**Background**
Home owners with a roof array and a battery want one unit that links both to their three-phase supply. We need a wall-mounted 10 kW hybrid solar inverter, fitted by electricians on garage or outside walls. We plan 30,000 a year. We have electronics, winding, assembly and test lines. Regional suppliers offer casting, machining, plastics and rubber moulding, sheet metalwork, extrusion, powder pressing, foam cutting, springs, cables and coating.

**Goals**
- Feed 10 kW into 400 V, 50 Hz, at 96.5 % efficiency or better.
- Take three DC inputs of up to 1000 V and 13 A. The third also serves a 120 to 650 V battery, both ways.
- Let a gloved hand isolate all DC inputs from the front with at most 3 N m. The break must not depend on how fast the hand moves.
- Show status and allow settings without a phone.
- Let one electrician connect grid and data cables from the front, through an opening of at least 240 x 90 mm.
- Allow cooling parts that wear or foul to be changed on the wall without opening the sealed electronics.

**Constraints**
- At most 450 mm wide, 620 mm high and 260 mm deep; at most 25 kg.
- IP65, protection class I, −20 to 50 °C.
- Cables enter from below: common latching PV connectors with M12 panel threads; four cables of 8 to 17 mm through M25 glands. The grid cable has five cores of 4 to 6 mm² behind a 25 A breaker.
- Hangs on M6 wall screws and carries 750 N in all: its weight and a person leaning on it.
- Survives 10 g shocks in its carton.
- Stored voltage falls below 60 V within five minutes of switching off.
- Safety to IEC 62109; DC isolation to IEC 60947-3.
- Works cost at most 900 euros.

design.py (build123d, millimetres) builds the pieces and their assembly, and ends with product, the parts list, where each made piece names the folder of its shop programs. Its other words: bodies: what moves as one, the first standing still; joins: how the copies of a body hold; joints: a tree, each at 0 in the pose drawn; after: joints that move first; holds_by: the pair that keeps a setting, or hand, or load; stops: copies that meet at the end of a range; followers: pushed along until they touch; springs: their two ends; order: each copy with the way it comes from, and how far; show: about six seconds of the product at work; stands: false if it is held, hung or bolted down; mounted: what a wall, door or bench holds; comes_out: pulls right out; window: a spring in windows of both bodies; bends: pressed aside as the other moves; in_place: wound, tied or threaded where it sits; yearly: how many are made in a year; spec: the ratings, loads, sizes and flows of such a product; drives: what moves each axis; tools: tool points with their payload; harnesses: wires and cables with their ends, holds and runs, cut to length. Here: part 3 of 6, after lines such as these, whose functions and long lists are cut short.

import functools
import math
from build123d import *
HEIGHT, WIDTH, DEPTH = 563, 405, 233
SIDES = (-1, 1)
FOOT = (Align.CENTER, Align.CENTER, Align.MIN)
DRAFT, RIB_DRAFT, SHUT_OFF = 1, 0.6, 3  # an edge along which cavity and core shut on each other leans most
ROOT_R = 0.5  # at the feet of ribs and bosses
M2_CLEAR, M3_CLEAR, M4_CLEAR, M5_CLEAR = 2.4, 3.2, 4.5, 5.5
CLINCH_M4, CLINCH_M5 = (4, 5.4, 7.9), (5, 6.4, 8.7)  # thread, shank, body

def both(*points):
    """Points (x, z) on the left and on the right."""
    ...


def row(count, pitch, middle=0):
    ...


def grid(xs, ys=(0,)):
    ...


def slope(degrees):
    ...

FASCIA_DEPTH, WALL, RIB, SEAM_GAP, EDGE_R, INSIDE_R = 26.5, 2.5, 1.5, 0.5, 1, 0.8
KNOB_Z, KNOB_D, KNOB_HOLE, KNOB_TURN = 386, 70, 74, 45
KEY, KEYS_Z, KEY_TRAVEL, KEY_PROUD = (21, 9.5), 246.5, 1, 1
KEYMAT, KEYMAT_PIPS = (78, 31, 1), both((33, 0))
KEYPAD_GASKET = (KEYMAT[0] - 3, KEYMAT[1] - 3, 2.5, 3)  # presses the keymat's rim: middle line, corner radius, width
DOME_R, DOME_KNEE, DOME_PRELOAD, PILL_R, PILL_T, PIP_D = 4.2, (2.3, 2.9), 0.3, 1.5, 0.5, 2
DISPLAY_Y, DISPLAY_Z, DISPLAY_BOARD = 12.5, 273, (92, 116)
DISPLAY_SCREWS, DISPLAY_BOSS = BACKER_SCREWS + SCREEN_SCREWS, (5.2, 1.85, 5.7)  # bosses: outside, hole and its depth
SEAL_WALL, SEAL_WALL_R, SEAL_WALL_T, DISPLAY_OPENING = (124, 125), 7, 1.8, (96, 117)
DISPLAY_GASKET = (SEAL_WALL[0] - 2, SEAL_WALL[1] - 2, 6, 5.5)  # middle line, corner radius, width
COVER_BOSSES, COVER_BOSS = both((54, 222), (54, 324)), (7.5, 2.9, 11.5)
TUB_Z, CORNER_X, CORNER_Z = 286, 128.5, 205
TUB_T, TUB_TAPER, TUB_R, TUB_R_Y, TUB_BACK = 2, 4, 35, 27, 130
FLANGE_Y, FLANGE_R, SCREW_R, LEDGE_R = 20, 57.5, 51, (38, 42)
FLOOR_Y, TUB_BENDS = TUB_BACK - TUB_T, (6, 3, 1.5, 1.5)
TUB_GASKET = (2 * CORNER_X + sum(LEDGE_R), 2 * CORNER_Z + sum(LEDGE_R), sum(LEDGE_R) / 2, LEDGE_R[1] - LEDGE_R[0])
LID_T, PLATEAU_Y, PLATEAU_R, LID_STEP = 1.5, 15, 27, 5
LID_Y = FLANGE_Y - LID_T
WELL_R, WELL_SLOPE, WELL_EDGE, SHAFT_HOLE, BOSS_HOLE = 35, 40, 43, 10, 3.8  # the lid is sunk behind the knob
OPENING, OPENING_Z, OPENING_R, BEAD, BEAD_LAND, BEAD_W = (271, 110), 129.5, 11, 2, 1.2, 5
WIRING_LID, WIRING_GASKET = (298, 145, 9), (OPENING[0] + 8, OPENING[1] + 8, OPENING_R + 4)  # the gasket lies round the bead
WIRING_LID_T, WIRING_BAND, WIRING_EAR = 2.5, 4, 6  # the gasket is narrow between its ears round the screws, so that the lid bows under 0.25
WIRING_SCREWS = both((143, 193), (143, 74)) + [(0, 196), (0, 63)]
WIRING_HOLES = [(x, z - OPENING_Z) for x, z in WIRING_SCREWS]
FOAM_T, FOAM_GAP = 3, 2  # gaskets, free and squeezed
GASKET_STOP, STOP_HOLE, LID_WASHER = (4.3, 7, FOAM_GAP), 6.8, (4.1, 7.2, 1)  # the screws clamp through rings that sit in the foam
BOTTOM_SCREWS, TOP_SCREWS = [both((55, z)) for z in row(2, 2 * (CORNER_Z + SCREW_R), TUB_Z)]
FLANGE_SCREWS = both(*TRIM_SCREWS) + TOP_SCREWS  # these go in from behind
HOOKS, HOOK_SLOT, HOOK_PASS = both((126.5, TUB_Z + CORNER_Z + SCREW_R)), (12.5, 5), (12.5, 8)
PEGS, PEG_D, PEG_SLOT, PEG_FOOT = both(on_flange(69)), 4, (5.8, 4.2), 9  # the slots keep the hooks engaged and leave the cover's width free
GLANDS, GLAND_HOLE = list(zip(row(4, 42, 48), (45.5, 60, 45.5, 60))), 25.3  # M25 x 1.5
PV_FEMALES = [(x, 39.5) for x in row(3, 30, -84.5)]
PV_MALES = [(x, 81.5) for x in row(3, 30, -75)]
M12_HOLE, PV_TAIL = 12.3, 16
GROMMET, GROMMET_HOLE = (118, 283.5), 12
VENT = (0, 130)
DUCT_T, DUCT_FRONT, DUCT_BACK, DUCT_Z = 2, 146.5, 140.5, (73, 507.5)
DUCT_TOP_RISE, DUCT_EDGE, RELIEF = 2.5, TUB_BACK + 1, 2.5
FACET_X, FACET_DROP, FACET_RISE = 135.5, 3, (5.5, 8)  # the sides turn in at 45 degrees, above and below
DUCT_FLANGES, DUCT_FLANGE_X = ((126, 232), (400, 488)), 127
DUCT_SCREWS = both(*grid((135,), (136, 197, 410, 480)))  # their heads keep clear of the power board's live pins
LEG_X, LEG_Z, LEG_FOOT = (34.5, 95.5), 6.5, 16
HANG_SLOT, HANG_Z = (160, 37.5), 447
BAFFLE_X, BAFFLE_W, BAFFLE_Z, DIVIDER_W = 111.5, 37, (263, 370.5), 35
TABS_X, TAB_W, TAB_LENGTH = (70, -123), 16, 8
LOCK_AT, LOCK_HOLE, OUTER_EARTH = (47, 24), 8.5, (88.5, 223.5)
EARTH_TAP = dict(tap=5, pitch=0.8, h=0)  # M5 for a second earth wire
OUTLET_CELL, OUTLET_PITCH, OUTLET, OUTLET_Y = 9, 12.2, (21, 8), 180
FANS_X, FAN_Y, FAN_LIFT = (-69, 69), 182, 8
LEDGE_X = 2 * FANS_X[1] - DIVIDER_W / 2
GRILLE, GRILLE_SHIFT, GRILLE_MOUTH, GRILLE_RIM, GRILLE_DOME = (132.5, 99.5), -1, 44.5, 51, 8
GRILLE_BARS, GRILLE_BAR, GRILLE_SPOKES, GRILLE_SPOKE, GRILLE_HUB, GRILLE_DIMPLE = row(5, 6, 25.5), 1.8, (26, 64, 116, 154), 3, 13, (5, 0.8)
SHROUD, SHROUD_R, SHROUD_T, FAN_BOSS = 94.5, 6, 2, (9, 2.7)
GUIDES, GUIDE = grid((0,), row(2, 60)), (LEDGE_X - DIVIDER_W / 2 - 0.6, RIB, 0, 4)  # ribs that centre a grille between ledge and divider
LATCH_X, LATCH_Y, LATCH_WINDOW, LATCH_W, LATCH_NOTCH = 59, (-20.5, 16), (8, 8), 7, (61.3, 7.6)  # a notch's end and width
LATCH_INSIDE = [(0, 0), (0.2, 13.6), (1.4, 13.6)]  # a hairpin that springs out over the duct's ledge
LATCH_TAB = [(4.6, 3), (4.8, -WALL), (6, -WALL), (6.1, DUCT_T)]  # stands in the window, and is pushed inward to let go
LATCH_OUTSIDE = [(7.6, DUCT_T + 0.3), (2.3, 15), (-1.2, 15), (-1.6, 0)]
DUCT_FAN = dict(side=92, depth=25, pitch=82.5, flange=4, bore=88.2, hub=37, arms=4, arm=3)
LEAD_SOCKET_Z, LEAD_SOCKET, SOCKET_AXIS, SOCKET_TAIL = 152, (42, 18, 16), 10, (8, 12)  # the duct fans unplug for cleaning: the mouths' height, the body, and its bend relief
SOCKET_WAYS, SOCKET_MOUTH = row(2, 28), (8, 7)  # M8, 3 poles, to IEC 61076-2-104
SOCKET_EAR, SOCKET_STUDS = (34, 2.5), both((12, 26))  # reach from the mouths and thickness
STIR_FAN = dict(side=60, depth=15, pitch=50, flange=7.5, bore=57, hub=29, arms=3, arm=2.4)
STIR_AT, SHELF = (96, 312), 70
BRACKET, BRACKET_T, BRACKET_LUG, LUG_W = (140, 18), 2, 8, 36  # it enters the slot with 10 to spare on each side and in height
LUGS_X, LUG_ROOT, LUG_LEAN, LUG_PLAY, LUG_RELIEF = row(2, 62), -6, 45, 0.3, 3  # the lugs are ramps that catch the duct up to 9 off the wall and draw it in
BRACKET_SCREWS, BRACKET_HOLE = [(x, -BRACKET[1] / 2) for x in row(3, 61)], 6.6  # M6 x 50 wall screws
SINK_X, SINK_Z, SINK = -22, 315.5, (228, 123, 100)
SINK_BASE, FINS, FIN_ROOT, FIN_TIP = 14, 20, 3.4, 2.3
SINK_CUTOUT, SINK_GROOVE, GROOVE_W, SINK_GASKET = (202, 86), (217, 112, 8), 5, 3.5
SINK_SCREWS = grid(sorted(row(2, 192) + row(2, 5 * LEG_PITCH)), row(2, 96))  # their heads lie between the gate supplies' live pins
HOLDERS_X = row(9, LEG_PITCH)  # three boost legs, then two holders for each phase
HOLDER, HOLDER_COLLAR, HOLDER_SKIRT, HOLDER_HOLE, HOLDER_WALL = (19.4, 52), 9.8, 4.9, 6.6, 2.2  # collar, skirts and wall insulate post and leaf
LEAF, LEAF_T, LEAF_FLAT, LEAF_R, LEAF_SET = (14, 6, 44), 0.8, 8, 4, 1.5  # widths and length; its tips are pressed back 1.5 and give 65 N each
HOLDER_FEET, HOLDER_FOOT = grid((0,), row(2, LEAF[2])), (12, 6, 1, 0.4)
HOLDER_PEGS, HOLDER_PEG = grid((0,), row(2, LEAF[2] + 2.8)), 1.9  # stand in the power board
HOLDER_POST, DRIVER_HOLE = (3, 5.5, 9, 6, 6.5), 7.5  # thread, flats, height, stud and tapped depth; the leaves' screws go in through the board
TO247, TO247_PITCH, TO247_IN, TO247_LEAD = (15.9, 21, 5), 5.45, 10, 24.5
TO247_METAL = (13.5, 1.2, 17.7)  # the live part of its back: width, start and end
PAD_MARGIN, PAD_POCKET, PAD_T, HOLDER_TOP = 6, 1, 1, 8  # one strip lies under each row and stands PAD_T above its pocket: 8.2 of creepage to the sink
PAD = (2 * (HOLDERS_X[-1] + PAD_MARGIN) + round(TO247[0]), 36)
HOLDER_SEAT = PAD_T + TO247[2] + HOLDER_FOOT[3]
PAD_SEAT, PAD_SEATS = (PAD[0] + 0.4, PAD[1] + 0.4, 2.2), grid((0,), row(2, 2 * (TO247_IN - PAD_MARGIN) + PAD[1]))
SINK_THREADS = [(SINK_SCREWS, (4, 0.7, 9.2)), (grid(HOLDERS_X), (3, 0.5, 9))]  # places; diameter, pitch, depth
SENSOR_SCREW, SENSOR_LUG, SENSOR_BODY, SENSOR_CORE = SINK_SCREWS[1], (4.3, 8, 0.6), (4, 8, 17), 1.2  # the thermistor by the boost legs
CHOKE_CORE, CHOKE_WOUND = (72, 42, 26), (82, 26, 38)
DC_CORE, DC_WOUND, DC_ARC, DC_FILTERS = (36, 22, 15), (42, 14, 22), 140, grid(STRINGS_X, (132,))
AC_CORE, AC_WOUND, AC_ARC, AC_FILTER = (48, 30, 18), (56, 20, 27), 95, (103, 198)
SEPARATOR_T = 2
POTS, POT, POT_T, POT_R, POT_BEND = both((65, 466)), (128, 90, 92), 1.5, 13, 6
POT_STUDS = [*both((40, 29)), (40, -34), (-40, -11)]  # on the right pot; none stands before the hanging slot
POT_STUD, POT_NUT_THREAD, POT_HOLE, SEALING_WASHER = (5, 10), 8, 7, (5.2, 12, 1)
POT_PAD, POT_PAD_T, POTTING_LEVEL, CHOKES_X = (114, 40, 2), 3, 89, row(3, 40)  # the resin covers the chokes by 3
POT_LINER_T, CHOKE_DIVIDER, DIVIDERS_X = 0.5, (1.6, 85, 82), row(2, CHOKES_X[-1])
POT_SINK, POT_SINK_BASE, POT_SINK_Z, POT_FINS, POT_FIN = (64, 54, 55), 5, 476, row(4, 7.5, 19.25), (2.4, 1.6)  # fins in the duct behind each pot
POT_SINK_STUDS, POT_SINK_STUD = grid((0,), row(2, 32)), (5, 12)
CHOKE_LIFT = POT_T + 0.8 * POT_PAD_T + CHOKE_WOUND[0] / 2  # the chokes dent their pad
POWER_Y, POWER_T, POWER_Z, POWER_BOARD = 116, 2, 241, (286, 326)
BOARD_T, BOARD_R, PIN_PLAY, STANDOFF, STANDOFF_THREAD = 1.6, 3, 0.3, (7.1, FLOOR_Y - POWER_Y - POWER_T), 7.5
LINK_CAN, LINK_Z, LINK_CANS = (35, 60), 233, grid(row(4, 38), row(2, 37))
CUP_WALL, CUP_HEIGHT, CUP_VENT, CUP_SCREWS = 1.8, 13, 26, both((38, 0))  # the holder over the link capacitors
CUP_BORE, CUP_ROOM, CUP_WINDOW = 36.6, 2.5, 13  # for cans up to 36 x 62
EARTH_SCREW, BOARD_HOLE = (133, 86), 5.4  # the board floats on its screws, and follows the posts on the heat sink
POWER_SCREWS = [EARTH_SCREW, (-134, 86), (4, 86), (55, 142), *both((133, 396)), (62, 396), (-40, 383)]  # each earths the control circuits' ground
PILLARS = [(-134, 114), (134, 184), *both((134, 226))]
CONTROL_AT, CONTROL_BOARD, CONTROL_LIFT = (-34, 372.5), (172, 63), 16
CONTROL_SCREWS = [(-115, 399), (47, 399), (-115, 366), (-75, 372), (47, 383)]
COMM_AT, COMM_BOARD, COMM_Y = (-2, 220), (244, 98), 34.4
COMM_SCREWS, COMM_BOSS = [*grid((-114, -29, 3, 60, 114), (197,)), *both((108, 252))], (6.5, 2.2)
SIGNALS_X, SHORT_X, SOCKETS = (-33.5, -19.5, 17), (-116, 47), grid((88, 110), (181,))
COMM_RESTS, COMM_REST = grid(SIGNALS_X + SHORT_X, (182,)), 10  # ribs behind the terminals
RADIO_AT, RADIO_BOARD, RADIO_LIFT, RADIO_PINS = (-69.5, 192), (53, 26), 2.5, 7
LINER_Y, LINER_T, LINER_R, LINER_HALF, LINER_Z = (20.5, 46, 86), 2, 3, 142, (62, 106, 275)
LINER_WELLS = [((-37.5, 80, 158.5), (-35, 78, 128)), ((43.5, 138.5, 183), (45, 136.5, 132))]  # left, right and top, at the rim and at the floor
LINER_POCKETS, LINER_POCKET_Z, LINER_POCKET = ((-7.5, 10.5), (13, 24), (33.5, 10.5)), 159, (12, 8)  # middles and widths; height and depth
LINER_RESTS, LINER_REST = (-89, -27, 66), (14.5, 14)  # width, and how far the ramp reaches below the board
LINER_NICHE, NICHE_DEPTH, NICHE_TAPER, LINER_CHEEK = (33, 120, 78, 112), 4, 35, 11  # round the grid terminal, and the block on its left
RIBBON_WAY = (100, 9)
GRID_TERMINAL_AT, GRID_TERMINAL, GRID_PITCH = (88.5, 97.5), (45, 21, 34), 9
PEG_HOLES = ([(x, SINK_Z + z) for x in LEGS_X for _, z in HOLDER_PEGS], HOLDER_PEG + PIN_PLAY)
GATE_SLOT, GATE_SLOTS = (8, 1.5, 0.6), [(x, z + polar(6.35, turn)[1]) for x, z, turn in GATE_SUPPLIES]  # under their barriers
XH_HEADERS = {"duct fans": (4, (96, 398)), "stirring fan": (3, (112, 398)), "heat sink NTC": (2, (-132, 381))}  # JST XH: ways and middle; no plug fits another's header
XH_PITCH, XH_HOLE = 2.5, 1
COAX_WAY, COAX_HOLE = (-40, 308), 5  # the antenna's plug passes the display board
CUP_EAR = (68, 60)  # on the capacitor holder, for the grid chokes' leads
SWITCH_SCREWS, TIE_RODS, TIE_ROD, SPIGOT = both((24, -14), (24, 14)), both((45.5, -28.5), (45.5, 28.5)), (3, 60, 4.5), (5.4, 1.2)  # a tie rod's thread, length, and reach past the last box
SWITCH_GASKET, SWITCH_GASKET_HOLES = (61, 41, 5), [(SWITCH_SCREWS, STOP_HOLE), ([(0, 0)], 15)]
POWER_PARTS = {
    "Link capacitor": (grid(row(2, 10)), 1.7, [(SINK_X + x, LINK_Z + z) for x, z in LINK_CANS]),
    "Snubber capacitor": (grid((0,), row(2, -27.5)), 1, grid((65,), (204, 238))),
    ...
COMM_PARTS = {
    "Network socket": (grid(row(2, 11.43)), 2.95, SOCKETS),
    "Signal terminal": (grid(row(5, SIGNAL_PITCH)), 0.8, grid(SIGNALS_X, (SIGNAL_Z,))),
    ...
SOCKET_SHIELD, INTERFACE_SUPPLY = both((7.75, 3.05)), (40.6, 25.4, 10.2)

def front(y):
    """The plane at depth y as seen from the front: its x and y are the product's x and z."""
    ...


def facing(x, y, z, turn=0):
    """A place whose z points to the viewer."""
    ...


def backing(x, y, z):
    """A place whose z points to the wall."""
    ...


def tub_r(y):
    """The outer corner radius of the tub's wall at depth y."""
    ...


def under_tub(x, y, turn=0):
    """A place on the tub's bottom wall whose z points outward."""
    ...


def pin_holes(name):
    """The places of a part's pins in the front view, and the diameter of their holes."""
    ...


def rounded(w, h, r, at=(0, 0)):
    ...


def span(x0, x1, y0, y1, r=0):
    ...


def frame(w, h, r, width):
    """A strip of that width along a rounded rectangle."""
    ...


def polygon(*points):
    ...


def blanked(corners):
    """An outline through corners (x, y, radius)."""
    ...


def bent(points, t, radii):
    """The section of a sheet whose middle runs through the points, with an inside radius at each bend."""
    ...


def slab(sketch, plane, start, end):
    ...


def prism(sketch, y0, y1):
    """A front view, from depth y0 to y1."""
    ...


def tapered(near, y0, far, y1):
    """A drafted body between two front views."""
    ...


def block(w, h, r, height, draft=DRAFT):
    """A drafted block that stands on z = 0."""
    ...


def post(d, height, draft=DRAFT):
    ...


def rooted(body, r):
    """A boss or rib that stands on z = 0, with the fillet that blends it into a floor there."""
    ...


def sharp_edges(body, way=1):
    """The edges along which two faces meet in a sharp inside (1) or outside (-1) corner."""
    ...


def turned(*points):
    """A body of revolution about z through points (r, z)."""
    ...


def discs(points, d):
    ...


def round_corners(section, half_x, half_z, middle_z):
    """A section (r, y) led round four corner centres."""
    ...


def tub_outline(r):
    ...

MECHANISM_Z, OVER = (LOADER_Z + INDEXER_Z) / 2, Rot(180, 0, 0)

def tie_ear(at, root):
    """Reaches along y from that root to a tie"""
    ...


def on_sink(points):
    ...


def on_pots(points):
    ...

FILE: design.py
# Pierced after forming: holes are (places, diameter), windows (places, size, corner radius)
TUB_HOLES = [(FLANGE_SCREWS + on_sink(SINK_SCREWS), M4_CLEAR), (BOTTOM_SCREWS, CLINCH_M4[1]), (DUCT_SCREWS, M5_CLEAR),
             (on_pots(POT_STUDS), POT_HOLE), ([GROMMET], GROMMET_HOLE), ([VENT], M12_HOLE)]
TUB_WINDOWS = [(HOOKS, HOOK_SLOT, 1), (PEGS, PEG_SLOT, PEG_D / 2), ([(SINK_X, SINK_Z)], SINK_CUTOUT, 5)]
TUB_ENTRIES = [(GLANDS, GLAND_HOLE), (PV_FEMALES + PV_MALES, M12_HOLE)]
LID_HOLES = [(FLANGE_SCREWS + WIRING_SCREWS, CLINCH_M4[1]), (BOTTOM_SCREWS + [(x, KNOB_Z + z) for x, z in SWITCH_SCREWS], M4_CLEAR),
             (COVER_BOSSES, BOSS_HOLE), ([(0, KNOB_Z)], SHAFT_HOLE)]
LID_WINDOWS = [(HOOKS, HOOK_PASS, 1), (PEGS, PEG_SLOT, PEG_D / 2), ([(0, DISPLAY_Z)], DISPLAY_OPENING, 3), ([(0, OPENING_Z)], OPENING, OPENING_R)]


def piercings(holes, windows):
    with BuildSketch() as s:
        add([discs(places, d) for places, d in holes])
        add([rounded(*size, r, at) for places, size, r in windows for at in places])
    return s.sketch


def drawn_tub(rim=FLANGE_R):
    floor, flange, ledge, flat = TUB_BACK - TUB_T / 2, FLANGE_Y + TUB_T / 2, FLANGE_Y + FOAM_GAP + TUB_T / 2, 15
    section = bent([(flat, floor), (tub_r(floor) - TUB_T / 2, floor), (tub_r(ledge) - TUB_T / 2, ledge),
                    (LEDGE_R[1] + 1, ledge), (LEDGE_R[1] + 3, flange), (rim, flange)], TUB_T, TUB_BENDS)
    with BuildPart() as p:
        add(round_corners(section, CORNER_X, CORNER_Z, TUB_Z))
        add(prism(tub_outline(flat), FLOOR_Y, TUB_BACK))
    return p.part


def make_tub():
    with BuildPart() as p:
        add(drawn_tub())
        add(prism(piercings(TUB_HOLES, TUB_WINDOWS), FLANGE_Y, TUB_BACK), mode=Mode.SUBTRACT)
        for places, d in TUB_ENTRIES:
            with Locations(*[under_tub(x, y) for x, y in places]):
                Cylinder(d / 2, 3 * TUB_T, mode=Mode.SUBTRACT)
    return p.part


def pressed_lid(edge=FLANGE_R):
    high, low, flat = PLATEAU_Y + LID_T / 2, LID_Y + LID_T / 2, 25
    step, r = (low - high) / 2, PLATEAU_R
    rim = bent([(flat, high), (r, high), (r + step, high + step), (r + LID_STEP, high + step), (r + LID_STEP + step, low), (edge, low)], LID_T, (LID_T,) * 4)
    bead = bent([(OPENING_R, high - BEAD), (OPENING_R + BEAD_LAND, high - BEAD), (OPENING_R + BEAD_LAND + BEAD, high), (OPENING_R + BEAD_W, high)], LID_T, (LID_T,) * 2)
    well = bent([(0, low), (WELL_R, low), (WELL_SLOPE, high), (WELL_EDGE, high)], LID_T, (2 * LID_T,) * 2)
    with BuildPart() as p:
        with BuildSketch(front(PLATEAU_Y + LID_T)):
            add(tub_outline(flat))
            add([rounded(*[size + 2 * BEAD_W for size in OPENING], OPENING_R + BEAD_W, (0, OPENING_Z)), discs([(0, KNOB_Z)], 2 * WELL_EDGE)], mode=Mode.SUBTRACT)
        extrude(amount=LID_T)
        add(round_corners(rim, CORNER_X, CORNER_Z, TUB_Z))
        add(round_corners(bead, OPENING[0] / 2 - OPENING_R, OPENING[1] / 2 - OPENING_R, OPENING_Z))
        add(prism(rounded(*OPENING, OPENING_R, (0, OPENING_Z)), PLATEAU_Y - BEAD, PLATEAU_Y - BEAD + LID_T))
        with BuildSketch(Plane.XY.offset(KNOB_Z)):
            add(well)
        revolve(axis=Axis((0, 0, KNOB_Z), (0, 1, 0)))
    return p.part


def make_inner_lid():
    with BuildPart() as p:
        add(pressed_lid())
        add(prism(piercings(LID_HOLES, LID_WINDOWS), PLATEAU_Y - BEAD, FLANGE_Y), mode=Mode.SUBTRACT)
    return p.part


def wiring_gasket_corners():
    """The lid's outline as (x, y, radius), cut back between the screws of the long sides."""
    (w, h, r), band = WIRING_LID, WIRING_GASKET[1] / 2 + WIRING_BAND
    ear = w / 2 - 2 * WIRING_EAR - 1
    quarter = [(w / 2, h / 2, r), (ear, h / 2, 2), (ear, band, 2), (WIRING_EAR, band, 2), (WIRING_EAR, h / 2, 4)]
    right = [(x, -y, r) for x, y, r in quarter[::-1]] + quarter
    return right + [(-x, -y, r) for x, y, r in right]


def make_wiring_lid():
    with BuildPart() as p:
        extrude(rounded(*WIRING_LID), WIRING_LID_T)
        with Locations(*WIRING_HOLES):
            Hole(M4_CLEAR / 2)
    return p.part


def make_wiring_gasket():
    with BuildPart() as p:
        with BuildSketch():
            add(blanked(wiring_gasket_corners()))
            add(discs(WIRING_HOLES, STOP_HOLE), mode=Mode.SUBTRACT)
            RectangleRounded(*WIRING_GASKET, mode=Mode.SUBTRACT)
        extrude(amount=FOAM_T)
    return p.part


def make_tub_gasket():
    with BuildPart() as p:
        extrude(frame(*TUB_GASKET), FOAM_T)
    return p.part


def make_display_gasket():
    with BuildPart() as p:
        extrude(frame(*DISPLAY_GASKET), FOAM_T)
    return p.part


def make_keypad_gasket():
    with BuildPart() as p:
        extrude(frame(*KEYPAD_GASKET), FOAM_T)
    return p.part


def make_sink_gasket():
    with BuildPart() as p:
        extrude(frame(*SINK_GROOVE, SINK_GASKET), FOAM_T)
    return p.part


def make_switch_gasket():
    with BuildPart() as p:
        with BuildSketch():
            RectangleRounded(*SWITCH_GASKET)
            add([discs(places, d) for places, d in SWITCH_GASKET_HOLES], mode=Mode.SUBTRACT)
        extrude(amount=FOAM_T)
    return p.part


def trough(mouth, floor, y, r):
    """From the liner's rim back to depth y, rounded at all but the rim."""
    with BuildPart() as p:
        add(tapered(mouth, LINER_Y[0], floor, y))
        fillet(p.edges() - p.faces().sort_by(Axis.Y)[0].edges(), r)
    return p.part


@functools.cache
def liner_body(inset):
    """The shallow tray, the stepped well over the glands, and the niche in its floor."""
    (rim, floor, deep), half, (low, knee, top) = LINER_Y, LINER_HALF - inset, LINER_Z
    tray = span(-half, half, low + 2 * inset, top - inset), span(1 - half, half - 1, knee + inset / 3, top - inset - 0.3)
    with BuildPart() as p:
        add(trough(*tray, floor - inset, LINER_R - inset))
        for well in LINER_WELLS:
            add(trough(*[span(left + inset, right - inset, 0, high - inset) for left, right, high in well], deep - inset, 2 * LINER_R - inset))
        with BuildSketch(front(deep - inset)):
            add(span(*[edge - side * inset / 2 for edge, side in zip(LINER_NICHE, 2 * SIDES)], NICHE_DEPTH))
        extrude(amount=-NICHE_DEPTH, taper=NICHE_TAPER)
    return p.part


def liner_bumps(inset):
    """Three ramps under the communication board's edge, and the cheek beside the grid terminal."""
    (w, reach), edge, (x, z), (length, height, tall) = LINER_REST, COMM_AT[1] - COMM_BOARD[1] / 2, GRID_TERMINAL_AT, GRID_TERMINAL
    top, back = COMM_Y + BOARD_T, LINER_Y[2] + NICHE_DEPTH
    with BuildPart() as ramp:
        with Locations(backing(0, top + inset, edge + (2 * LINER_T - reach) / 2)):
            add(block(w - 2 * inset, reach + 2 * (LINER_T - inset), 0, 2 * reach, -DRAFT))
        split(bisect_by=Plane((0, top, edge - LINER_R), z_dir=(0, 1, 1)).offset(inset))
    with BuildPart() as p:
        with Locations(*grid(LINER_RESTS)):
            add(ramp.part)
        with Locations(facing(x - (length + LINER_CHEEK) / 2 - 1.5, back, z)):
            add(block(LINER_CHEEK - 2 * inset, height - 2 * inset, 2.5 - inset, back - POWER_Y + tall - inset))
    return p.part


def inside_tub(gap):
    rim, deep = LINER_Y[0], LINER_Y[2] + NICHE_DEPTH
    return tapered(tub_outline(tub_r(rim) - TUB_T - gap), rim, tub_outline(tub_r(deep) - TUB_T - gap), deep)


def ribbon_way():
    return backing(0, LINER_Y[0], LINER_Z[2]) * block(RIBBON_WAY[0], 6 * LINER_T, 0, RIBBON_WAY[1], SHUT_OFF)


def shelf_root(reach_at_rim, reach, inset=0):
    """What stands on the stirring fan's shelf, from the tray's top wall upward; it flares toward the rim."""
    (rim, floor, _), x, half, top = LINER_Y, STIR_AT[0], SHELF / 2 - inset, LINER_Z[2]
    flare = (floor - LINER_T - rim) * slope(SHUT_OFF)
    return tapered(span(x - half - flare, x + half + flare, top - 1.5, top + reach_at_rim), rim, span(x - half, x + half, top - 1.5, top + reach), floor - LINER_T)

def make_liner():
    (_, floor, deep), (fan_x, fan_z) = LINER_Y, STIR_AT
    face, (left, middle, right), (height, depth) = floor - LINER_T, LINER_POCKETS, LINER_POCKET
    with BuildPart() as shelf:  # carries the stirring fan between two gussets
        add(shelf_root(2, SHELF - 10))
        add(shelf_root(SHELF, SHELF, RIB), mode=Mode.SUBTRACT)
        add(shelf_root(0.1, 0.4, 1))
        add(prism(span(fan_x - SHELF / 2, fan_x + SHELF / 2, LINER_Z[2] - 8, fan_z + SHELF / 2, 4), face, floor))
    with BuildPart() as p:
        add(liner_body(0))
        with Locations(backing(middle[0], floor, LINER_POCKET_Z)):
            add(block(right[0] - left[0] + right[1] + 2 * LINER_T, height + 2 * LINER_T, 1 + LINER_T, depth))
        add(liner_body(LINER_T), mode=Mode.SUBTRACT)
        add(inside_tub(1), mode=Mode.INTERSECT)
        for x, w in LINER_POCKETS:
            with Locations(backing(x, face, LINER_POCKET_Z)):
                add(block(w, height, 1, depth), mode=Mode.SUBTRACT)
        add(shelf.part)
        fillet(sharp_edges(p.part), INSIDE_R)
        add(liner_bumps(0) & liner_body(0))
        add(liner_bumps(LINER_T), mode=Mode.SUBTRACT)
        fillet(sharp_edges(p.part), INSIDE_R)
        add(prism(span(LINER_WELLS[0][1][0] + LINER_T + 0.5, LINER_WELLS[1][1][1] - 2 * LINER_R, 0, LINER_Z[0]), deep - 2 * LINER_R, deep), mode=Mode.SUBTRACT)  # passes the glands' locknuts
        add(ribbon_way(), mode=Mode.SUBTRACT)
        with Locations(*[facing(x, face, z) for x, z in COMM_SCREWS]):
            add(rooted(post(COMM_BOSS[0], face - COMM_Y - BOARD_T), LINER_T / 2))
            add(Pos(0, 0, -0.6) * post(COMM_BOSS[1], floor - COMM_Y, -RIB_DRAFT), mode=Mode.SUBTRACT)
        with Locations(*[facing(x, face, z) for x, z in COMM_RESTS]):
            add(rooted(block(COMM_REST, RIB, 0, face - COMM_Y - BOARD_T), ROOT_R))
        with BuildSketch(front(floor)):
            add([discs(PILLARS, M4_CLEAR), discs([STIR_AT], STIR_FAN["bore"]), Pos(SINK_X, LINK_Z) * discs(CUP_SCREWS, M3_CLEAR)])
            with Locations(STIR_AT):
                add(discs(fan_holes(STIR_FAN), 5))
        extrude(amount=LINER_T, mode=Mode.SUBTRACT)
        add(prism(rounded(GRID_TERMINAL[0] + 1.5, GRID_TERMINAL[1] + 1.5, 1, GRID_TERMINAL_AT), deep, deep + NICHE_DEPTH), mode=Mode.SUBTRACT)
    return p.part


# Duct, grilles, fans and bracket
def folded(t, base, *flanges):
    """Sheet metal from flats, each given by its sharp outside corners, anticlockwise as seen from inside.
    A flange is (the flat that it is bent from, its own corners); its first edge is the bend, with an inside radius of t."""
    flats = [base, *[corners for _, corners in flanges]]
    faces = [Face(Wire.make_polygon(corners)) for corners in flats]
    planes = [Plane(corners[0], Vector(corners[1]) - Vector(corners[0]), face.normal_at()) for corners, face in zip(flats, faces)]
    strips = [[] for _ in flats]
    with BuildPart() as p:
        for k, (root, corners) in enumerate(flanges, 1):
            plane, root_plane, length = planes[k], planes[flats.index(root)], math.dist(*corners[:2])
            angle = plane.z_dir.get_angle(root_plane.z_dir)
            setback = 2 * t * slope(angle / 2)
            strips[k].append(span(-t, length + t, -t, setback))
            strips[flats.index(root)].append(root_plane.to_local_coords(Plane(plane.origin, plane.x_dir, root_plane.z_dir) * span(-t, length + t, -setback, t)))
            with BuildSketch(Plane(plane.origin + plane.y_dir * setback, plane.z_dir, plane.y_dir)):
                add(span(0, t, 0, length))
            revolve(axis=Axis(plane.from_local_coords((0, setback, 2 * t)), -plane.x_dir), revolution_arc=angle)
        for corners, face, plane, bends in zip(flats, faces, planes, strips):
            with BuildSketch(plane) as s:
                add(plane.to_local_coords(face))
                add(bends, mode=Mode.SUBTRACT)
                free = [v for v in s.vertices() if min(math.dist(plane.from_local_coords(tuple(v)), corner) for corner in corners) < 0.01]
                if free:
                    fillet(free, 0.6 * t)
            extrude(amount=t, dir=plane.z_dir)
    return p.part


def duct_side(y, z):
    """A point on the outside of the duct's right wall."""
    return DUCT_BACK + (DUCT_FRONT - DUCT_BACK) * (DEPTH - y) / (DEPTH - TUB_BACK), y, z


def duct_roof(x, y):
    return x, y, DUCT_Z[1] + DUCT_TOP_RISE * (DEPTH - y) / (DEPTH - TUB_BACK)


def duct_half():
    (low, high), clear = DUCT_Z, 3 * DUCT_T
    ends, roof_x = (DEPTH - clear, DUCT_EDGE), FACET_X - 1.5
    lower = [duct_side(y, low + duct_side(y, 0)[0] - FACET_X) for y in ends]
    upper = [duct_side(y, high - FACET_DROP - duct_side(y, 0)[0] + FACET_X) for y in ends]
    z0, z1 = lower[0][2] + 2 * DUCT_T, upper[0][2] - 2 * DUCT_T
    back = [(x, DEPTH, z) for x, z in ((-clear, low + 1), (LEG_X[0], low + 1), (LEG_X[0], LEG_Z), (LEG_X[1], LEG_Z), (LEG_X[1], LEG_Z + clear), (FACET_X, low + 2),
                                       (FACET_X, z0), (DUCT_BACK, z0), (DUCT_BACK, z1), (roof_x, z1), (roof_x, high), (-clear, high))]
    notched = [(y, z) for a, b in DUCT_FLANGES for y, z in ((DUCT_EDGE, a - RELIEF), (TUB_BACK + clear, a - RELIEF), (TUB_BACK + clear, a), (TUB_BACK, a),
                                                            (TUB_BACK, b), (TUB_BACK + clear, b), (TUB_BACK + clear, b + RELIEF), (DUCT_EDGE, b + RELIEF))]
    side = [duct_side(DEPTH, z1), duct_side(DEPTH, z0), duct_side(ends[0], z0), *lower, *[duct_side(*at) for at in notched], *upper[::-1], duct_side(ends[0], z1)]
    ledge = [(FACET_X, ends[1], low), (FACET_X, ends[0], low), (LEDGE_X, ends[0], low), (LEDGE_X, ends[1], low)]
    lower_facet = [*lower[::-1], ledge[1], ledge[0]]
    upper_facet = [*upper, *[(x - rise, y, z + rise) for (x, y, z), rise in zip(upper, FACET_RISE)][::-1]]
    screwed = [[duct_side(TUB_BACK, b), duct_side(TUB_BACK, a), (DUCT_FLANGE_X, TUB_BACK, a), (DUCT_FLANGE_X, TUB_BACK, b)] for a, b in DUCT_FLANGES]
    foot = [(LEG_X[1], DEPTH, LEG_Z), (LEG_X[0], DEPTH, LEG_Z), (LEG_X[0], DEPTH - LEG_FOOT, LEG_Z), (LEG_X[1], DEPTH - LEG_FOOT, LEG_Z)]
    roof = [duct_roof(*at) for at in ((-clear, DEPTH), (roof_x, DEPTH), (roof_x, ends[0]), (roof_x + DUCT_FRONT - DUCT_BACK, ends[1]), (-clear, ends[1]))]
    with BuildPart() as p:
        add(folded(DUCT_T, back, (back, side), (back, foot), (back, roof), (side, lower_facet), (lower_facet, ledge), (side, upper_facet), *[(side, flat) for flat in screwed]))
        split(bisect_by=Plane.YZ)
    return p.part


def duct_tabs():
    """What is lanced from the duct's back: x, width, z of its outer face, the side on which its window lies, length, and the window's reach."""
    baffle = (BAFFLE_X, BAFFLE_W, BAFFLE_Z[0] + DUCT_T, 1, DEPTH - DUCT_EDGE - 1, BAFFLE_Z[1] - BAFFLE_Z[0] - DUCT_T)  # closes the way past the heat sink
    divider = (0, DIVIDER_W, DUCT_Z[0], -1, DEPTH - DUCT_EDGE, 5)  # between the fans
    return [baffle, divider, *[(x, TAB_W, SINK_Z - way * (SINK[1] / 2 + 0.5), way, TAB_LENGTH, TAB_LENGTH - 0.5) for x in TABS_X for way in SIDES]]


def make_rear_duct():
    t, (columns, rows) = DUCT_T, OUTLET
    with BuildSketch() as outlet:
        with Locations(*[(x, y) for k, y in enumerate(row(rows, OUTLET_PITCH * math.sqrt(0.75))) for x in row(columns - k % 2, OUTLET_PITCH)]):
            RegularPolygon(OUTLET_CELL / 2, 6, major_radius=False, rotation=30)
    with BuildPart() as p:
        add(duct_half())
        mirror(about=Plane.YZ)
        with BuildSketch(front(DEPTH)):
            add([discs([LOCK_AT], LOCK_HOLE), rounded(*HANG_SLOT, 1.5, (0, HANG_Z - HANG_SLOT[1] / 2))])
            for x, w, z, way, _, reach in duct_tabs():
                add(span(x - w / 2 - RELIEF, x + w / 2 + RELIEF, z - way * 2 * t, z + way * reach, t / 2))
                add([span(edge - RELIEF / 2, edge + RELIEF / 2, z - way * 3 * t, z, t / 2) for edge in row(2, w + RELIEF, x)])
        extrude(amount=t, mode=Mode.SUBTRACT)
        for x, w, z, way, length, _ in duct_tabs():
            line = [(DEPTH - t / 2, z - way * 3 * t), (DEPTH - t / 2, z - way * t / 2), (DEPTH - length, z - way * t / 2)]
            add(slab(bent(line, t, (t,)), Plane.YZ, x - w / 2, x + w / 2))
        with BuildSketch(Plane.XY.offset(DUCT_Z[0])):  # notches for the grilles' latches
            add([span(x + way * GRILLE_MOUTH, x + way * LATCH_NOTCH[0], *row(2, LATCH_NOTCH[1], FAN_Y + y), t / 2) for x in FANS_X for way in SIDES for y in LATCH_Y])
        extrude(amount=t, mode=Mode.SUBTRACT)
        add(prism(discs(DUCT_SCREWS, CLINCH_M5[1]), TUB_BACK, TUB_BACK + t), mode=Mode.SUBTRACT)
        add(slab(discs([OUTER_EARTH], EARTH_TAP["tap"]), Plane.XY, LEG_Z, LEG_Z + t), mode=Mode.SUBTRACT)
        add(slab(outlet.sketch, Plane(duct_roof(0, OUTLET_Y), (1, 0, 0), (0, DUCT_TOP_RISE, DEPTH - TUB_BACK)), -2 * t, t), mode=Mode.SUBTRACT)
    return p.part


def grille_ring(half):
    """A circle with four flats."""
    with BuildSketch() as s:
        Circle(half / math.cos(math.radians(GRILLE_SPOKES[0])))
        Rectangle(2 * half, 2 * half, mode=Mode.INTERSECT)
    return s.sketch


def fan_holes(fan):
    return grid(row(2, fan["pitch"]), row(2, fan["pitch"]))


def latch_places():
    """At the inner edge of each window, with x pointing outward."""
    return [Pos(0, y) * Rot(0, 0, turn) * Pos(LATCH_X - LATCH_WINDOW[0] / 2, 0) for y in LATCH_Y for turn in (0, 180)]


def make_fan_grille():
    """z = 0 lies under the duct's flanges, on the fan's axis."""
    r, (dimple_r, dimple_depth) = GRILLE_RIM, GRILLE_DIMPLE
    with BuildPart() as latch:
        add(block(20, LATCH_W, 0, 16, SHUT_OFF))
        mirror(about=Plane.XY)
        add(prism(polygon(*LATCH_INSIDE, *LATCH_TAB, *LATCH_OUTSIDE), -LATCH_W, LATCH_W), mode=Mode.INTERSECT)
    with BuildPart() as dome:
        with BuildSketch(Plane.XZ):
            with BuildLine():
                TangentArc((0, -WALL - GRILLE_DOME), (GRILLE_MOUTH, -WALL - 0.4), tangent=(1, 0))
                Polyline((GRILLE_MOUTH, -WALL - 0.4), (r, -WALL - 0.4), (r, -0.4), (GRILLE_MOUTH, -0.4))
                TangentArc((0, -GRILLE_DOME), (GRILLE_MOUTH, -0.4), tangent=(1, 0))
                Line((0, -GRILLE_DOME), (0, -WALL - GRILLE_DOME))
            make_face()
        revolve(axis=Axis.Z)
        with BuildSketch():
            for half in GRILLE_BARS[::-1]:
                add(grille_ring(half + GRILLE_BAR / 2))
                add(grille_ring(half - GRILLE_BAR / 2), mode=Mode.SUBTRACT)
            for angle in GRILLE_SPOKES:
                Rectangle(2 * r - 1, GRILLE_SPOKE, rotation=angle)
            Circle(GRILLE_HUB / 2)
        extrude(amount=-GRILLE_DOME - 2 * WALL, mode=Mode.INTERSECT)
        with Locations((0, 0, dimple_depth - dimple_r - GRILLE_DOME - WALL)):
            Sphere(dimple_r, rotation=(0, 90, 0), mode=Mode.SUBTRACT)
    with BuildPart() as p:
        add(slab(rounded(*GRILLE, 1, (0, GRILLE_SHIFT)), Plane.XY, -WALL, 0))
        add(slab(grille_ring(GRILLE_MOUTH), Plane.XY, -WALL, 0), mode=Mode.SUBTRACT)
        add(dome.part)
        add(block(SHROUD, SHROUD, SHROUD_R, FAN_LIFT))
        with Locations(*GUIDES):
            add(block(*GUIDE))
        add(block(SHROUD - 2 * SHROUD_T, SHROUD - 2 * SHROUD_T, SHROUD_R - SHROUD_T, FAN_LIFT, -DRAFT), mode=Mode.SUBTRACT)
        with Locations(*fan_holes(DUCT_FAN)):
            add(post(FAN_BOSS[0], FAN_LIFT))
            add(post(FAN_BOSS[1], FAN_LIFT, -RIB_DRAFT), mode=Mode.SUBTRACT)
        with Locations(*latch_places()):
            add(slab(rounded(*LATCH_WINDOW, 0, (LATCH_WINDOW[0] / 2, 0)), Plane.XY, -WALL, 0), mode=Mode.SUBTRACT)
            add(latch.part)
    return p.part


def fan_frame(side, depth, pitch, flange, bore, hub, arms, arm):
    """The outlet face lies on z = 0."""
    with BuildPart() as p:
        with BuildSketch(Plane.XY, Plane.XY.offset(depth - flange)):
            RectangleRounded(side, side, 4)
        extrude(amount=flange)
        Cylinder(side / 2 - 0.2, depth, align=FOOT)
        Cylinder(bore / 2, depth, align=FOOT, mode=Mode.SUBTRACT)
        Cylinder(hub / 2, arm, align=FOOT)
        with PolarLocations((bore + hub) / 4, arms, -90):
            Box((bore - hub) / 2 + 1.5, 4, arm, align=FOOT)
        with GridLocations(pitch, pitch, 2, 2):
            Cylinder(4, depth, align=FOOT)
            Cylinder(2.15, depth, align=FOOT, mode=Mode.SUBTRACT)
    return p.part


def fan_rotor(side, depth, bore, hub, arm, **_):
    low, high, tip = arm + 0.4, depth - 0.5, bore / 2 - 1.2
    with BuildPart() as blade:
        for r, lean in ((hub / 2 - 3, 52), (tip + 2, 32)):
            c, s = math.cos(math.radians(lean)), math.sin(math.radians(lean))
            half = 0.43 * (high - low) / s
            with BuildSketch(Plane((r, 0, (low + high) / 2), (0, c, s), (1, 0, 0))):
                with BuildLine():
                    ThreePointArc((-half, 0), (0, half * 0.14 + 1.1), (half, 0))
                    ThreePointArc((half, 0), (0, half * 0.14), (-half, 0))
                make_face()
        loft()
        Cylinder(tip, depth, align=FOOT, mode=Mode.INTERSECT)
    with BuildPart() as p:
        with Locations((0, 0, low)):
            Cylinder(hub / 2, high - low, align=FOOT)
        fillet(p.edges().group_by(Axis.Z)[-1], 1.5)
        with PolarLocations(0, 7):
            add(blade.part)
    return p.part


def make_lead_socket():
    """Twin M8 socket, moulded onto the fan cable. It lies on z = 0; its mouths, on y = 0, look down and shed water"""
    (w, h, height), (reach, t), (tail, length), (bore, depth) = LEAD_SOCKET, SOCKET_EAR, SOCKET_TAIL, SOCKET_MOUTH
    with BuildPart() as p:
        extrude(span(-w / 2, w / 2, 0, h, 1.5), height)
        fillet(p.edges().group_by(Axis.Z)[-1], 1)
        with BuildSketch():
            add(span(-w / 2, w / 2, h / 4, reach, 4))
            add(discs(SOCKET_STUDS, POT_HOLE), mode=Mode.SUBTRACT)
        extrude(amount=t)
        with Locations(Pos(-w / 2, h / 2, SOCKET_AXIS) * Rot(0, -90, 0)):
            add(post(tail, length, 5))
        add(prism(discs(grid(SOCKET_WAYS, (SOCKET_AXIS,)), bore), 0, depth), mode=Mode.SUBTRACT)
    return p.part


def make_wall_bracket():
    """The duct's slot rests on the top edge, z = 0; the wall is y = 0"""
    (w, h), t, root = BRACKET, BRACKET_T, LUG_ROOT
    knee = -(DUCT_T + LUG_PLAY) / slope(LUG_LEAN) - t / 2 * slope(LUG_LEAN / 2)
    lug = bent([(-t / 2, root), (-t / 2, knee), (-t / 2 - (BRACKET_LUG - knee) * slope(LUG_LEAN), BRACKET_LUG)], t, (t,))
    with BuildPart() as p:
        with BuildSketch(front(0)) as plate:
            add(span(-w / 2, w / 2, -h, 0))
            add([span(x - LUG_W / 2, x + LUG_W / 2, root, 0) for x in LUGS_X], mode=Mode.SUBTRACT)
            add([rounded(LUG_RELIEF, 2 * (t - root), 0.6 * t, (edge, 0)) for x in LUGS_X for edge in row(2, LUG_W + LUG_RELIEF, x)], mode=Mode.SUBTRACT)
            fillet([v for v in plate.vertices() if v.Y > -1 or v.Y < 1 - h], t)
            add(discs(BRACKET_SCREWS, BRACKET_HOLE), mode=Mode.SUBTRACT)
        extrude(amount=t)
        add([slab(lug, Plane.YZ, x - LUG_W / 2, x + LUG_W / 2) for x in LUGS_X])
    return p.part


# Power stage
def sink_profile(stock=0):
    w, _, depth = SINK
    with BuildSketch() as s:
        add(span(-w / 2, w / 2, -SINK_BASE, stock))
        with Locations(*grid(row(FINS, (w - FIN_ROOT - 4) / (FINS - 1)))):
            add(polygon((-FIN_ROOT / 2, -SINK_BASE), (-FIN_TIP / 2, -depth), (FIN_TIP / 2, -depth), (FIN_ROOT / 2, -SINK_BASE)))
        fillet(s.vertices().group_by(Axis.Y)[1].sort_by(Axis.X)[1:-1], 1.2)
        fillet(s.vertices().group_by(Axis.Y)[0], 0.6)
    return s.sketch


def pot_sink_profile():
    (w, _, depth), (root, tip) = POT_SINK, POT_FIN
    with BuildSketch() as s:
        add(span(-w / 2, w / 2, 0, POT_SINK_BASE))
        with Locations(*both(*grid(POT_FINS))):
            add(polygon((-root / 2, POT_SINK_BASE), (-tip / 2, depth), (tip / 2, depth), (root / 2, POT_SINK_BASE)))
        fillet(s.vertices().group_by(Axis.Y)[1].sort_by(Axis.X)[2:-2], 1)
        fillet(s.vertices().group_by(Axis.Y)[-1], 0.5)
    return s.sketch


def make_pot_sink():
    """Its base, z = 0, lies in thermal paste on the tub's back, and the fins run along y"""
    with BuildPart() as p:
        with BuildSketch(Plane.XZ):
            add(pot_sink_profile())
        extrude(amount=POT_SINK[1] / 2, both=True)
        extrude(discs(POT_SINK_STUDS, POT_HOLE), POT_SINK_BASE, mode=Mode.SUBTRACT)
    return p.part


def tapped_hole(d, pitch, depth):
    """A blind thread from z = 0 downward, drilled three pitches deeper."""
    r, floor = (d - pitch) / 2, -depth - 3 * pitch
    return turned((0, 0), (d / 2, 0), (d / 2, -depth), (r, -depth), (r, floor), (0, floor - 0.6 * r))


def make_heat_sink():
    """The milled face is z = 0, and the fins run along y."""
    with BuildPart() as p:
        with BuildSketch(Plane.XZ):
            add(sink_profile())
        extrude(amount=SINK[1] / 2, both=True)
        extrude(frame(*SINK_GROOVE, GROOVE_W), -FOAM_GAP, mode=Mode.SUBTRACT)
        with BuildSketch():
            with Locations(*PAD_SEATS):
                RectangleRounded(*PAD_SEAT)
        extrude(amount=-PAD_POCKET, mode=Mode.SUBTRACT)
        for places, size in SINK_THREADS:
            with Locations(*places):
                add(tapped_hole(*size), mode=Mode.SUBTRACT)
    return p.part


def make_transistor():
    """TO-247 on its tab, with the leads bent up to the board."""
    w, length, t = TO247
    lead = bent([(length, 2.7), (TO247_LEAD, 2.7), (TO247_LEAD, TUB_BACK - PAD_T - POWER_Y + 1.5)], 0.6, (0.8,))
    with BuildPart() as p:
        add(slab(span(-w / 2, w / 2, 0, length), Plane.XY, 0.05, t))
        add(slab(span(*row(2, TO247_METAL[0]), *TO247_METAL[1:]), Plane.XY, 0, t / 2))
        add(slab(discs([(0, 6.2)], 3.6), Plane.XY, 0, t), mode=Mode.SUBTRACT)
        add([slab(lead, Plane.YZ, x - 0.6, x + 0.6) for x in row(3, TO247_PITCH)])
    return p.part


def make_ceramic_pad():
    with BuildPart() as p:
        add(slab(rounded(*PAD, 2), Plane.XY, -PAD_POCKET, PAD_T))
    return p.part


def leaf_corners(grow=0):
    """The leaf's outline as (x, y, radius)."""
    middle, tip, length = LEAF
    right = [(w / 2 + grow, y, 1 + grow / 2) for w, y in ((tip, -length / 2 - grow), (middle, 1 - LEAF_FLAT / 2), (middle, LEAF_FLAT / 2 - 1), (tip, length / 2 + grow))]
    return right + [(-x, -y, r) for x, y, r in right]


def make_holder_spring():
    """Its middle is screwed hard onto a post, whose top is z = 0; each tip bears over a transistor's chip"""
    t, drop = LEAF_T, HOLDER_POST[2] - HOLDER_TOP
    line = [(-LEAF[2] / 2, t / 2 - drop), (-LEAF_FLAT / 2, t / 2), (LEAF_FLAT / 2, t / 2), (LEAF[2] / 2, t / 2 - drop)]
    with BuildPart() as p:
        add(slab(bent(line, t, (LEAF_R, LEAF_R)), Plane.YZ, -LEAF[0], LEAF[0]))
        extrude(blanked(leaf_corners()), 2 * drop, both=True, mode=Mode.INTERSECT)
        Hole(M3_CLEAR / 2)
    return p.part


def make_holder():
    """Beds the leaf and insulates it; the plastic is only squeezed, between the leaf's tips and its feet. The heat sink's face is z = 0"""
    board = TUB_BACK - POWER_Y - POWER_T
    with BuildPart() as wall:
        extrude(blanked(leaf_corners(PIN_PLAY + HOLDER_WALL)), board - HOLDER_TOP, taper=DRAFT)
    with BuildPart() as bed:
        extrude(blanked(leaf_corners(PIN_PLAY)), board - HOLDER_TOP, taper=-DRAFT)
        fillet(bed.edges().group_by(Axis.Z)[0], PIN_PLAY)
    with BuildPart() as p:
        with Locations((0, 0, HOLDER_TOP)):
            add(rooted(wall.part, INSIDE_R))
            add(bed.part, mode=Mode.SUBTRACT)
        with Locations((0, 0, HOLDER_SEAT)):
            Box(*HOLDER, HOLDER_TOP - HOLDER_SEAT, align=FOOT)
            add(block(*HOLDER, 2, board), mode=Mode.INTERSECT)
        with Locations(*[(*at, board) for at in HOLDER_PEGS]):
            add(post(HOLDER_PEG, POWER_T, 3))
        with Locations(Pos(0, 0, HOLDER_SEAT) * OVER):
            add(rooted(post(HOLDER_COLLAR, HOLDER_SKIRT), INSIDE_R))
            with Locations(*HOLDER_FEET):
                add(block(*HOLDER_FOOT))
            with Locations(*grid((0,), row(2, 2 * TO247_IN - RIB - 0.6))):
                add(rooted(block(TO247[0], RIB, 0, HOLDER_SKIRT), ROOT_R))
        mouth, r = HOLDER_SEAT - HOLDER_SKIRT, HOLDER_HOLE / 2
        add(turned((0, mouth), (r + 0.8, mouth), (r + 0.05, mouth + 1.5), (r, HOLDER_SEAT), (r, HOLDER_TOP), (0, HOLDER_TOP)), mode=Mode.SUBTRACT)  # finds its post
    return p.part


def make_sink_sensor():
    """A thermistor potted in the barrel of a ring lug; its leads leave along x"""
    (d, start, end), t = SENSOR_BODY, SENSOR_LUG[2]
    with BuildPart() as p:
        add(washer(*SENSOR_LUG))
        extrude(span(SENSOR_LUG[0] / 2 + 1, start + 1, -d / 3, d / 3), t)
        add(slab(discs([(0, d / 2 + t / 2)], d), Plane.YZ, start, end))
    return p.part


def make_capacitor_holder():
    """Hangs from the liner on two bosses. A flared cup, whose floor is z = 0, steadies each link capacitor and leaves its top and vent free"""
    r, reach, mouth = CUP_BORE / 2, POWER_Y - LINK_CAN[1] - CUP_ROOM - LINER_Y[1], -CUP_HEIGHT
    between = [((a[0] + b[0]) / 2, (a[1] + b[1]) / 2) for a in LINK_CANS for b in LINK_CANS if a < b and math.dist(a, b) < CUP_BORE + CUP_WALL]
    with BuildSketch(Plane.XY.offset(mouth)) as cups:
        add(discs(LINK_CANS, CUP_BORE + 2 * CUP_WALL + 0.6))
        fillet([v for v in cups.vertices() if sum(math.dist((v.X, v.Y), at) < r + 2 * CUP_WALL for at in LINK_CANS) > 1], 1)
    outline = Face(cups.sketch.face().outer_wire())
    with BuildPart() as hollows:
        extrude((outline - cups.sketch).faces(), CUP_HEIGHT, taper=DRAFT)
        fillet(hollows.edges().group_by(Axis.Z)[-1], ROOT_R)
    with BuildPart() as room:
        with Locations(*LINK_CANS):
            add(turned((0, 0), (r, 0), (r + (CUP_HEIGHT - 2.5) * slope(DRAFT), mouth + 2.5), (r + 1.1, mouth), (0, mouth)))
        with Locations(*[(*at, mouth) for at in between]):
            add(block(CUP_WINDOW, CUP_WINDOW, 0, CUP_HEIGHT))
        fillet(room.edges().group_by(Axis.Z)[-1], CUP_WALL / 2)
    with BuildPart() as p:
        extrude(outline, CUP_HEIGHT + CUP_WALL, taper=DRAFT)
        fillet(p.edges().group_by(Axis.Z)[-1], 1.5 * CUP_WALL)
        with BuildSketch(Plane.XY.offset(mouth)):
            add(tie_ear(CUP_EAR, LINK_CANS[-1][1]))
        extrude(amount=CUP_WALL, taper=DRAFT)
        add([room.part, hollows.part], mode=Mode.SUBTRACT)
        with Locations(*CUP_SCREWS):
            add(Pos(0, 0, CUP_WALL) * rooted(post(COMM_BOSS[0], reach - CUP_WALL), CUP_WALL / 2))
            add(post(COMM_BOSS[1], reach, -RIB_DRAFT), mode=Mode.SUBTRACT)
        with Locations(*LINK_CANS):
            Hole(CUP_VENT / 2)
    return p.part


def ring(outside, bore, height, r=1.5, arc=360):
    """A toroid about z with its middle at the origin, or a sector of it about +x."""
    with BuildPart() as p:
        with BuildSketch(Plane.XZ.rotated((0, 0, -arc / 2))):
            add(span(bore / 2, outside / 2, -height / 2, height / 2, r))
        revolve(axis=Axis.Z, revolution_arc=arc)
    return p.part


def winding(core, wound, arc, ends=(), wire=0):
    """The room that the wire fills, over an arc of its core."""
    with BuildPart() as p:
        add(ring(*wound, (wound[2] - core[2]) / 2 + 1, arc))
        if ends:
            add(slab(discs(ends, wire), Plane.XY, -wound[2] / 2 - POWER_T - 2, -wound[2] / 2 + 1))
        add(ring(*core), mode=Mode.SUBTRACT)
    return p.part


def make_choke_core():
    return ring(*CHOKE_CORE)


def make_choke_winding():
    with BuildPart() as p:
        add(winding(CHOKE_CORE, CHOKE_WOUND, 360))
        with PolarLocations(CHOKE_WOUND[0] / 2, 1, 165):  # gap between the first turn and the last
            Box(CHOKE_WOUND[0] - CHOKE_CORE[0] + 2, 3, CHOKE_CORE[2] - 6, mode=Mode.SUBTRACT)
    return p.part


def make_dc_filter_core():
    return ring(*DC_CORE)


def make_dc_filter_winding():
    return winding(DC_CORE, DC_WOUND, DC_ARC, *POWER_PARTS["DC filter winding"][:2])


def make_ac_filter_core():
    return ring(*AC_CORE)


def make_ac_filter_winding():
    return winding(AC_CORE, AC_WOUND, AC_ARC, *POWER_PARTS["AC filter winding"][:2])


def separator(core, wound, arms):
    """A star in a ring's bore that keeps its windings apart; the first lies about +x"""
    reach = core[1] / 2 - 0.05
    with BuildPart() as p:
        with BuildSketch():
            with PolarLocations(0, arms, 180 / arms):
                add(span(0, reach + 1, -SEPARATOR_T / 2, SEPARATOR_T / 2))
            Circle(reach, mode=Mode.INTERSECT)
        extrude(amount=wound[2] / 2, taper=0.5)
        mirror(about=Plane.XY)
    return p.part


def make_dc_filter_separator():
    return separator(DC_CORE, DC_WOUND, 2)


def make_ac_filter_separator():
    return separator(AC_CORE, AC_WOUND, 3)


def choke_places():
    return [Pos(x, 0, CHOKE_LIFT) * Rot(0, 90, 0) for x in CHOKES_X]


def pot_body(inset):
    w, h, depth = POT
    with BuildPart() as p:
        with BuildSketch(Plane.XY.offset(inset)):
            RectangleRounded(w - 2 * inset, h - 2 * inset, POT_R - inset)
        extrude(amount=depth - inset)
        fillet(p.edges().group_by(Axis.Z)[0], POT_BEND - inset)
    return p.part


def make_choke_pot():
    """A deep-drawn can for three chokes, bedded on the tub's back in thermal paste"""
    with BuildPart() as p:
        add(pot_body(0))
        add(pot_body(POT_T), mode=Mode.SUBTRACT)
    return p.part


def make_pot_pad():
    with BuildPart() as p:
        extrude(rounded(*POT_PAD), POT_PAD_T)
    return p.part


def make_pot_liner():
    """Aramid paper between the windings and the pot's wall"""
    (w, h, depth), inset = POT, POT_T + POT_LINER_T / 2
    return slab(frame(w - 2 * inset, h - 2 * inset, POT_R - inset, POT_LINER_T), Plane.XY, POT_BEND, depth)


def make_choke_divider():
    """Stands on the pad between two chokes, and keeps them upright and apart while the resin is poured"""
    with BuildPart() as p:
        Box(*CHOKE_DIVIDER, align=FOOT)
    return p.part


def make_potting():
    with BuildPart() as p:
        add(pot_body(POT_T))
        split(bisect_by=Plane.XY.offset(POTTING_LEVEL), keep=Keep.BOTTOM)
        with Locations((0, 0, POT_T)):
            add(make_pot_pad(), mode=Mode.SUBTRACT)
        add([make_pot_liner(), *[Pos(x, 0, POT_T + POT_PAD_T) * make_choke_divider() for x in DIVIDERS_X]], mode=Mode.SUBTRACT)
        with Locations(*choke_places()):
            add(ring(*CHOKE_WOUND, (CHOKE_WOUND[2] - CHOKE_CORE[2]) / 2 + 1), mode=Mode.SUBTRACT)
            add(ring(*CHOKE_CORE), mode=Mode.SUBTRACT)
    return p.part

# Boards, and the large parts on them
def board(size, middle, t, *drillings, slots=()):
    """A bare board about its middle; drillings are (places in the product's front view, diameter)."""
    with BuildPart() as p:
        with BuildSketch():
            RectangleRounded(*size, BOARD_R)
            with Locations((-middle[0], -middle[1])):
                add([discs(points, d) for points, d in drillings] + [rounded(*GATE_SLOT, at) for at in slots], mode=Mode.SUBTRACT)
        extrude(amount=t)
    return p.part


def make_power_board():
    leads = on_sink(grid([x + lead for x in HOLDERS_X for lead in row(3, TO247_PITCH)], row(2, 2 * (TO247_IN + TO247_LEAD))))
    headers = [at for ways, (x, z) in XH_HEADERS.values() for at in grid(row(ways, XH_PITCH, x), (z,))]
    return board(POWER_BOARD, (0, POWER_Z), POWER_T, (POWER_SCREWS + PILLARS, BOARD_HOLE), (CONTROL_SCREWS, M3_CLEAR), PEG_HOLES,
                 (on_sink(grid(HOLDERS_X)), DRIVER_HOLE), (leads, 1.6), (headers, XH_HOLE), *map(pin_holes, POWER_PARTS), slots=GATE_SLOTS)


def make_control_board():
    return board(CONTROL_BOARD, CONTROL_AT, BOARD_T, (CONTROL_SCREWS, M3_CLEAR), pin_holes("Board header"))


def make_communication_board():
    shields = [(x + a, z + b) for x, z in SOCKETS for a, b in SOCKET_SHIELD]
    return board(COMM_BOARD, COMM_AT, BOARD_T, (COMM_SCREWS, M3_CLEAR), (shields, 1.6), *map(pin_holes, COMM_PARTS))


def make_radio_board():
    return board(RADIO_BOARD, RADIO_AT, BOARD_T, pin_holes("Radio header"))


def make_display_board():
    return board(DISPLAY_BOARD, (0, DISPLAY_Z), BOARD_T, (DISPLAY_SCREWS, M2_CLEAR), ([(x, KEYS_Z + z) for x, z in KEYMAT_PIPS], PIP_D), ([COAX_WAY], COAX_HOLE))
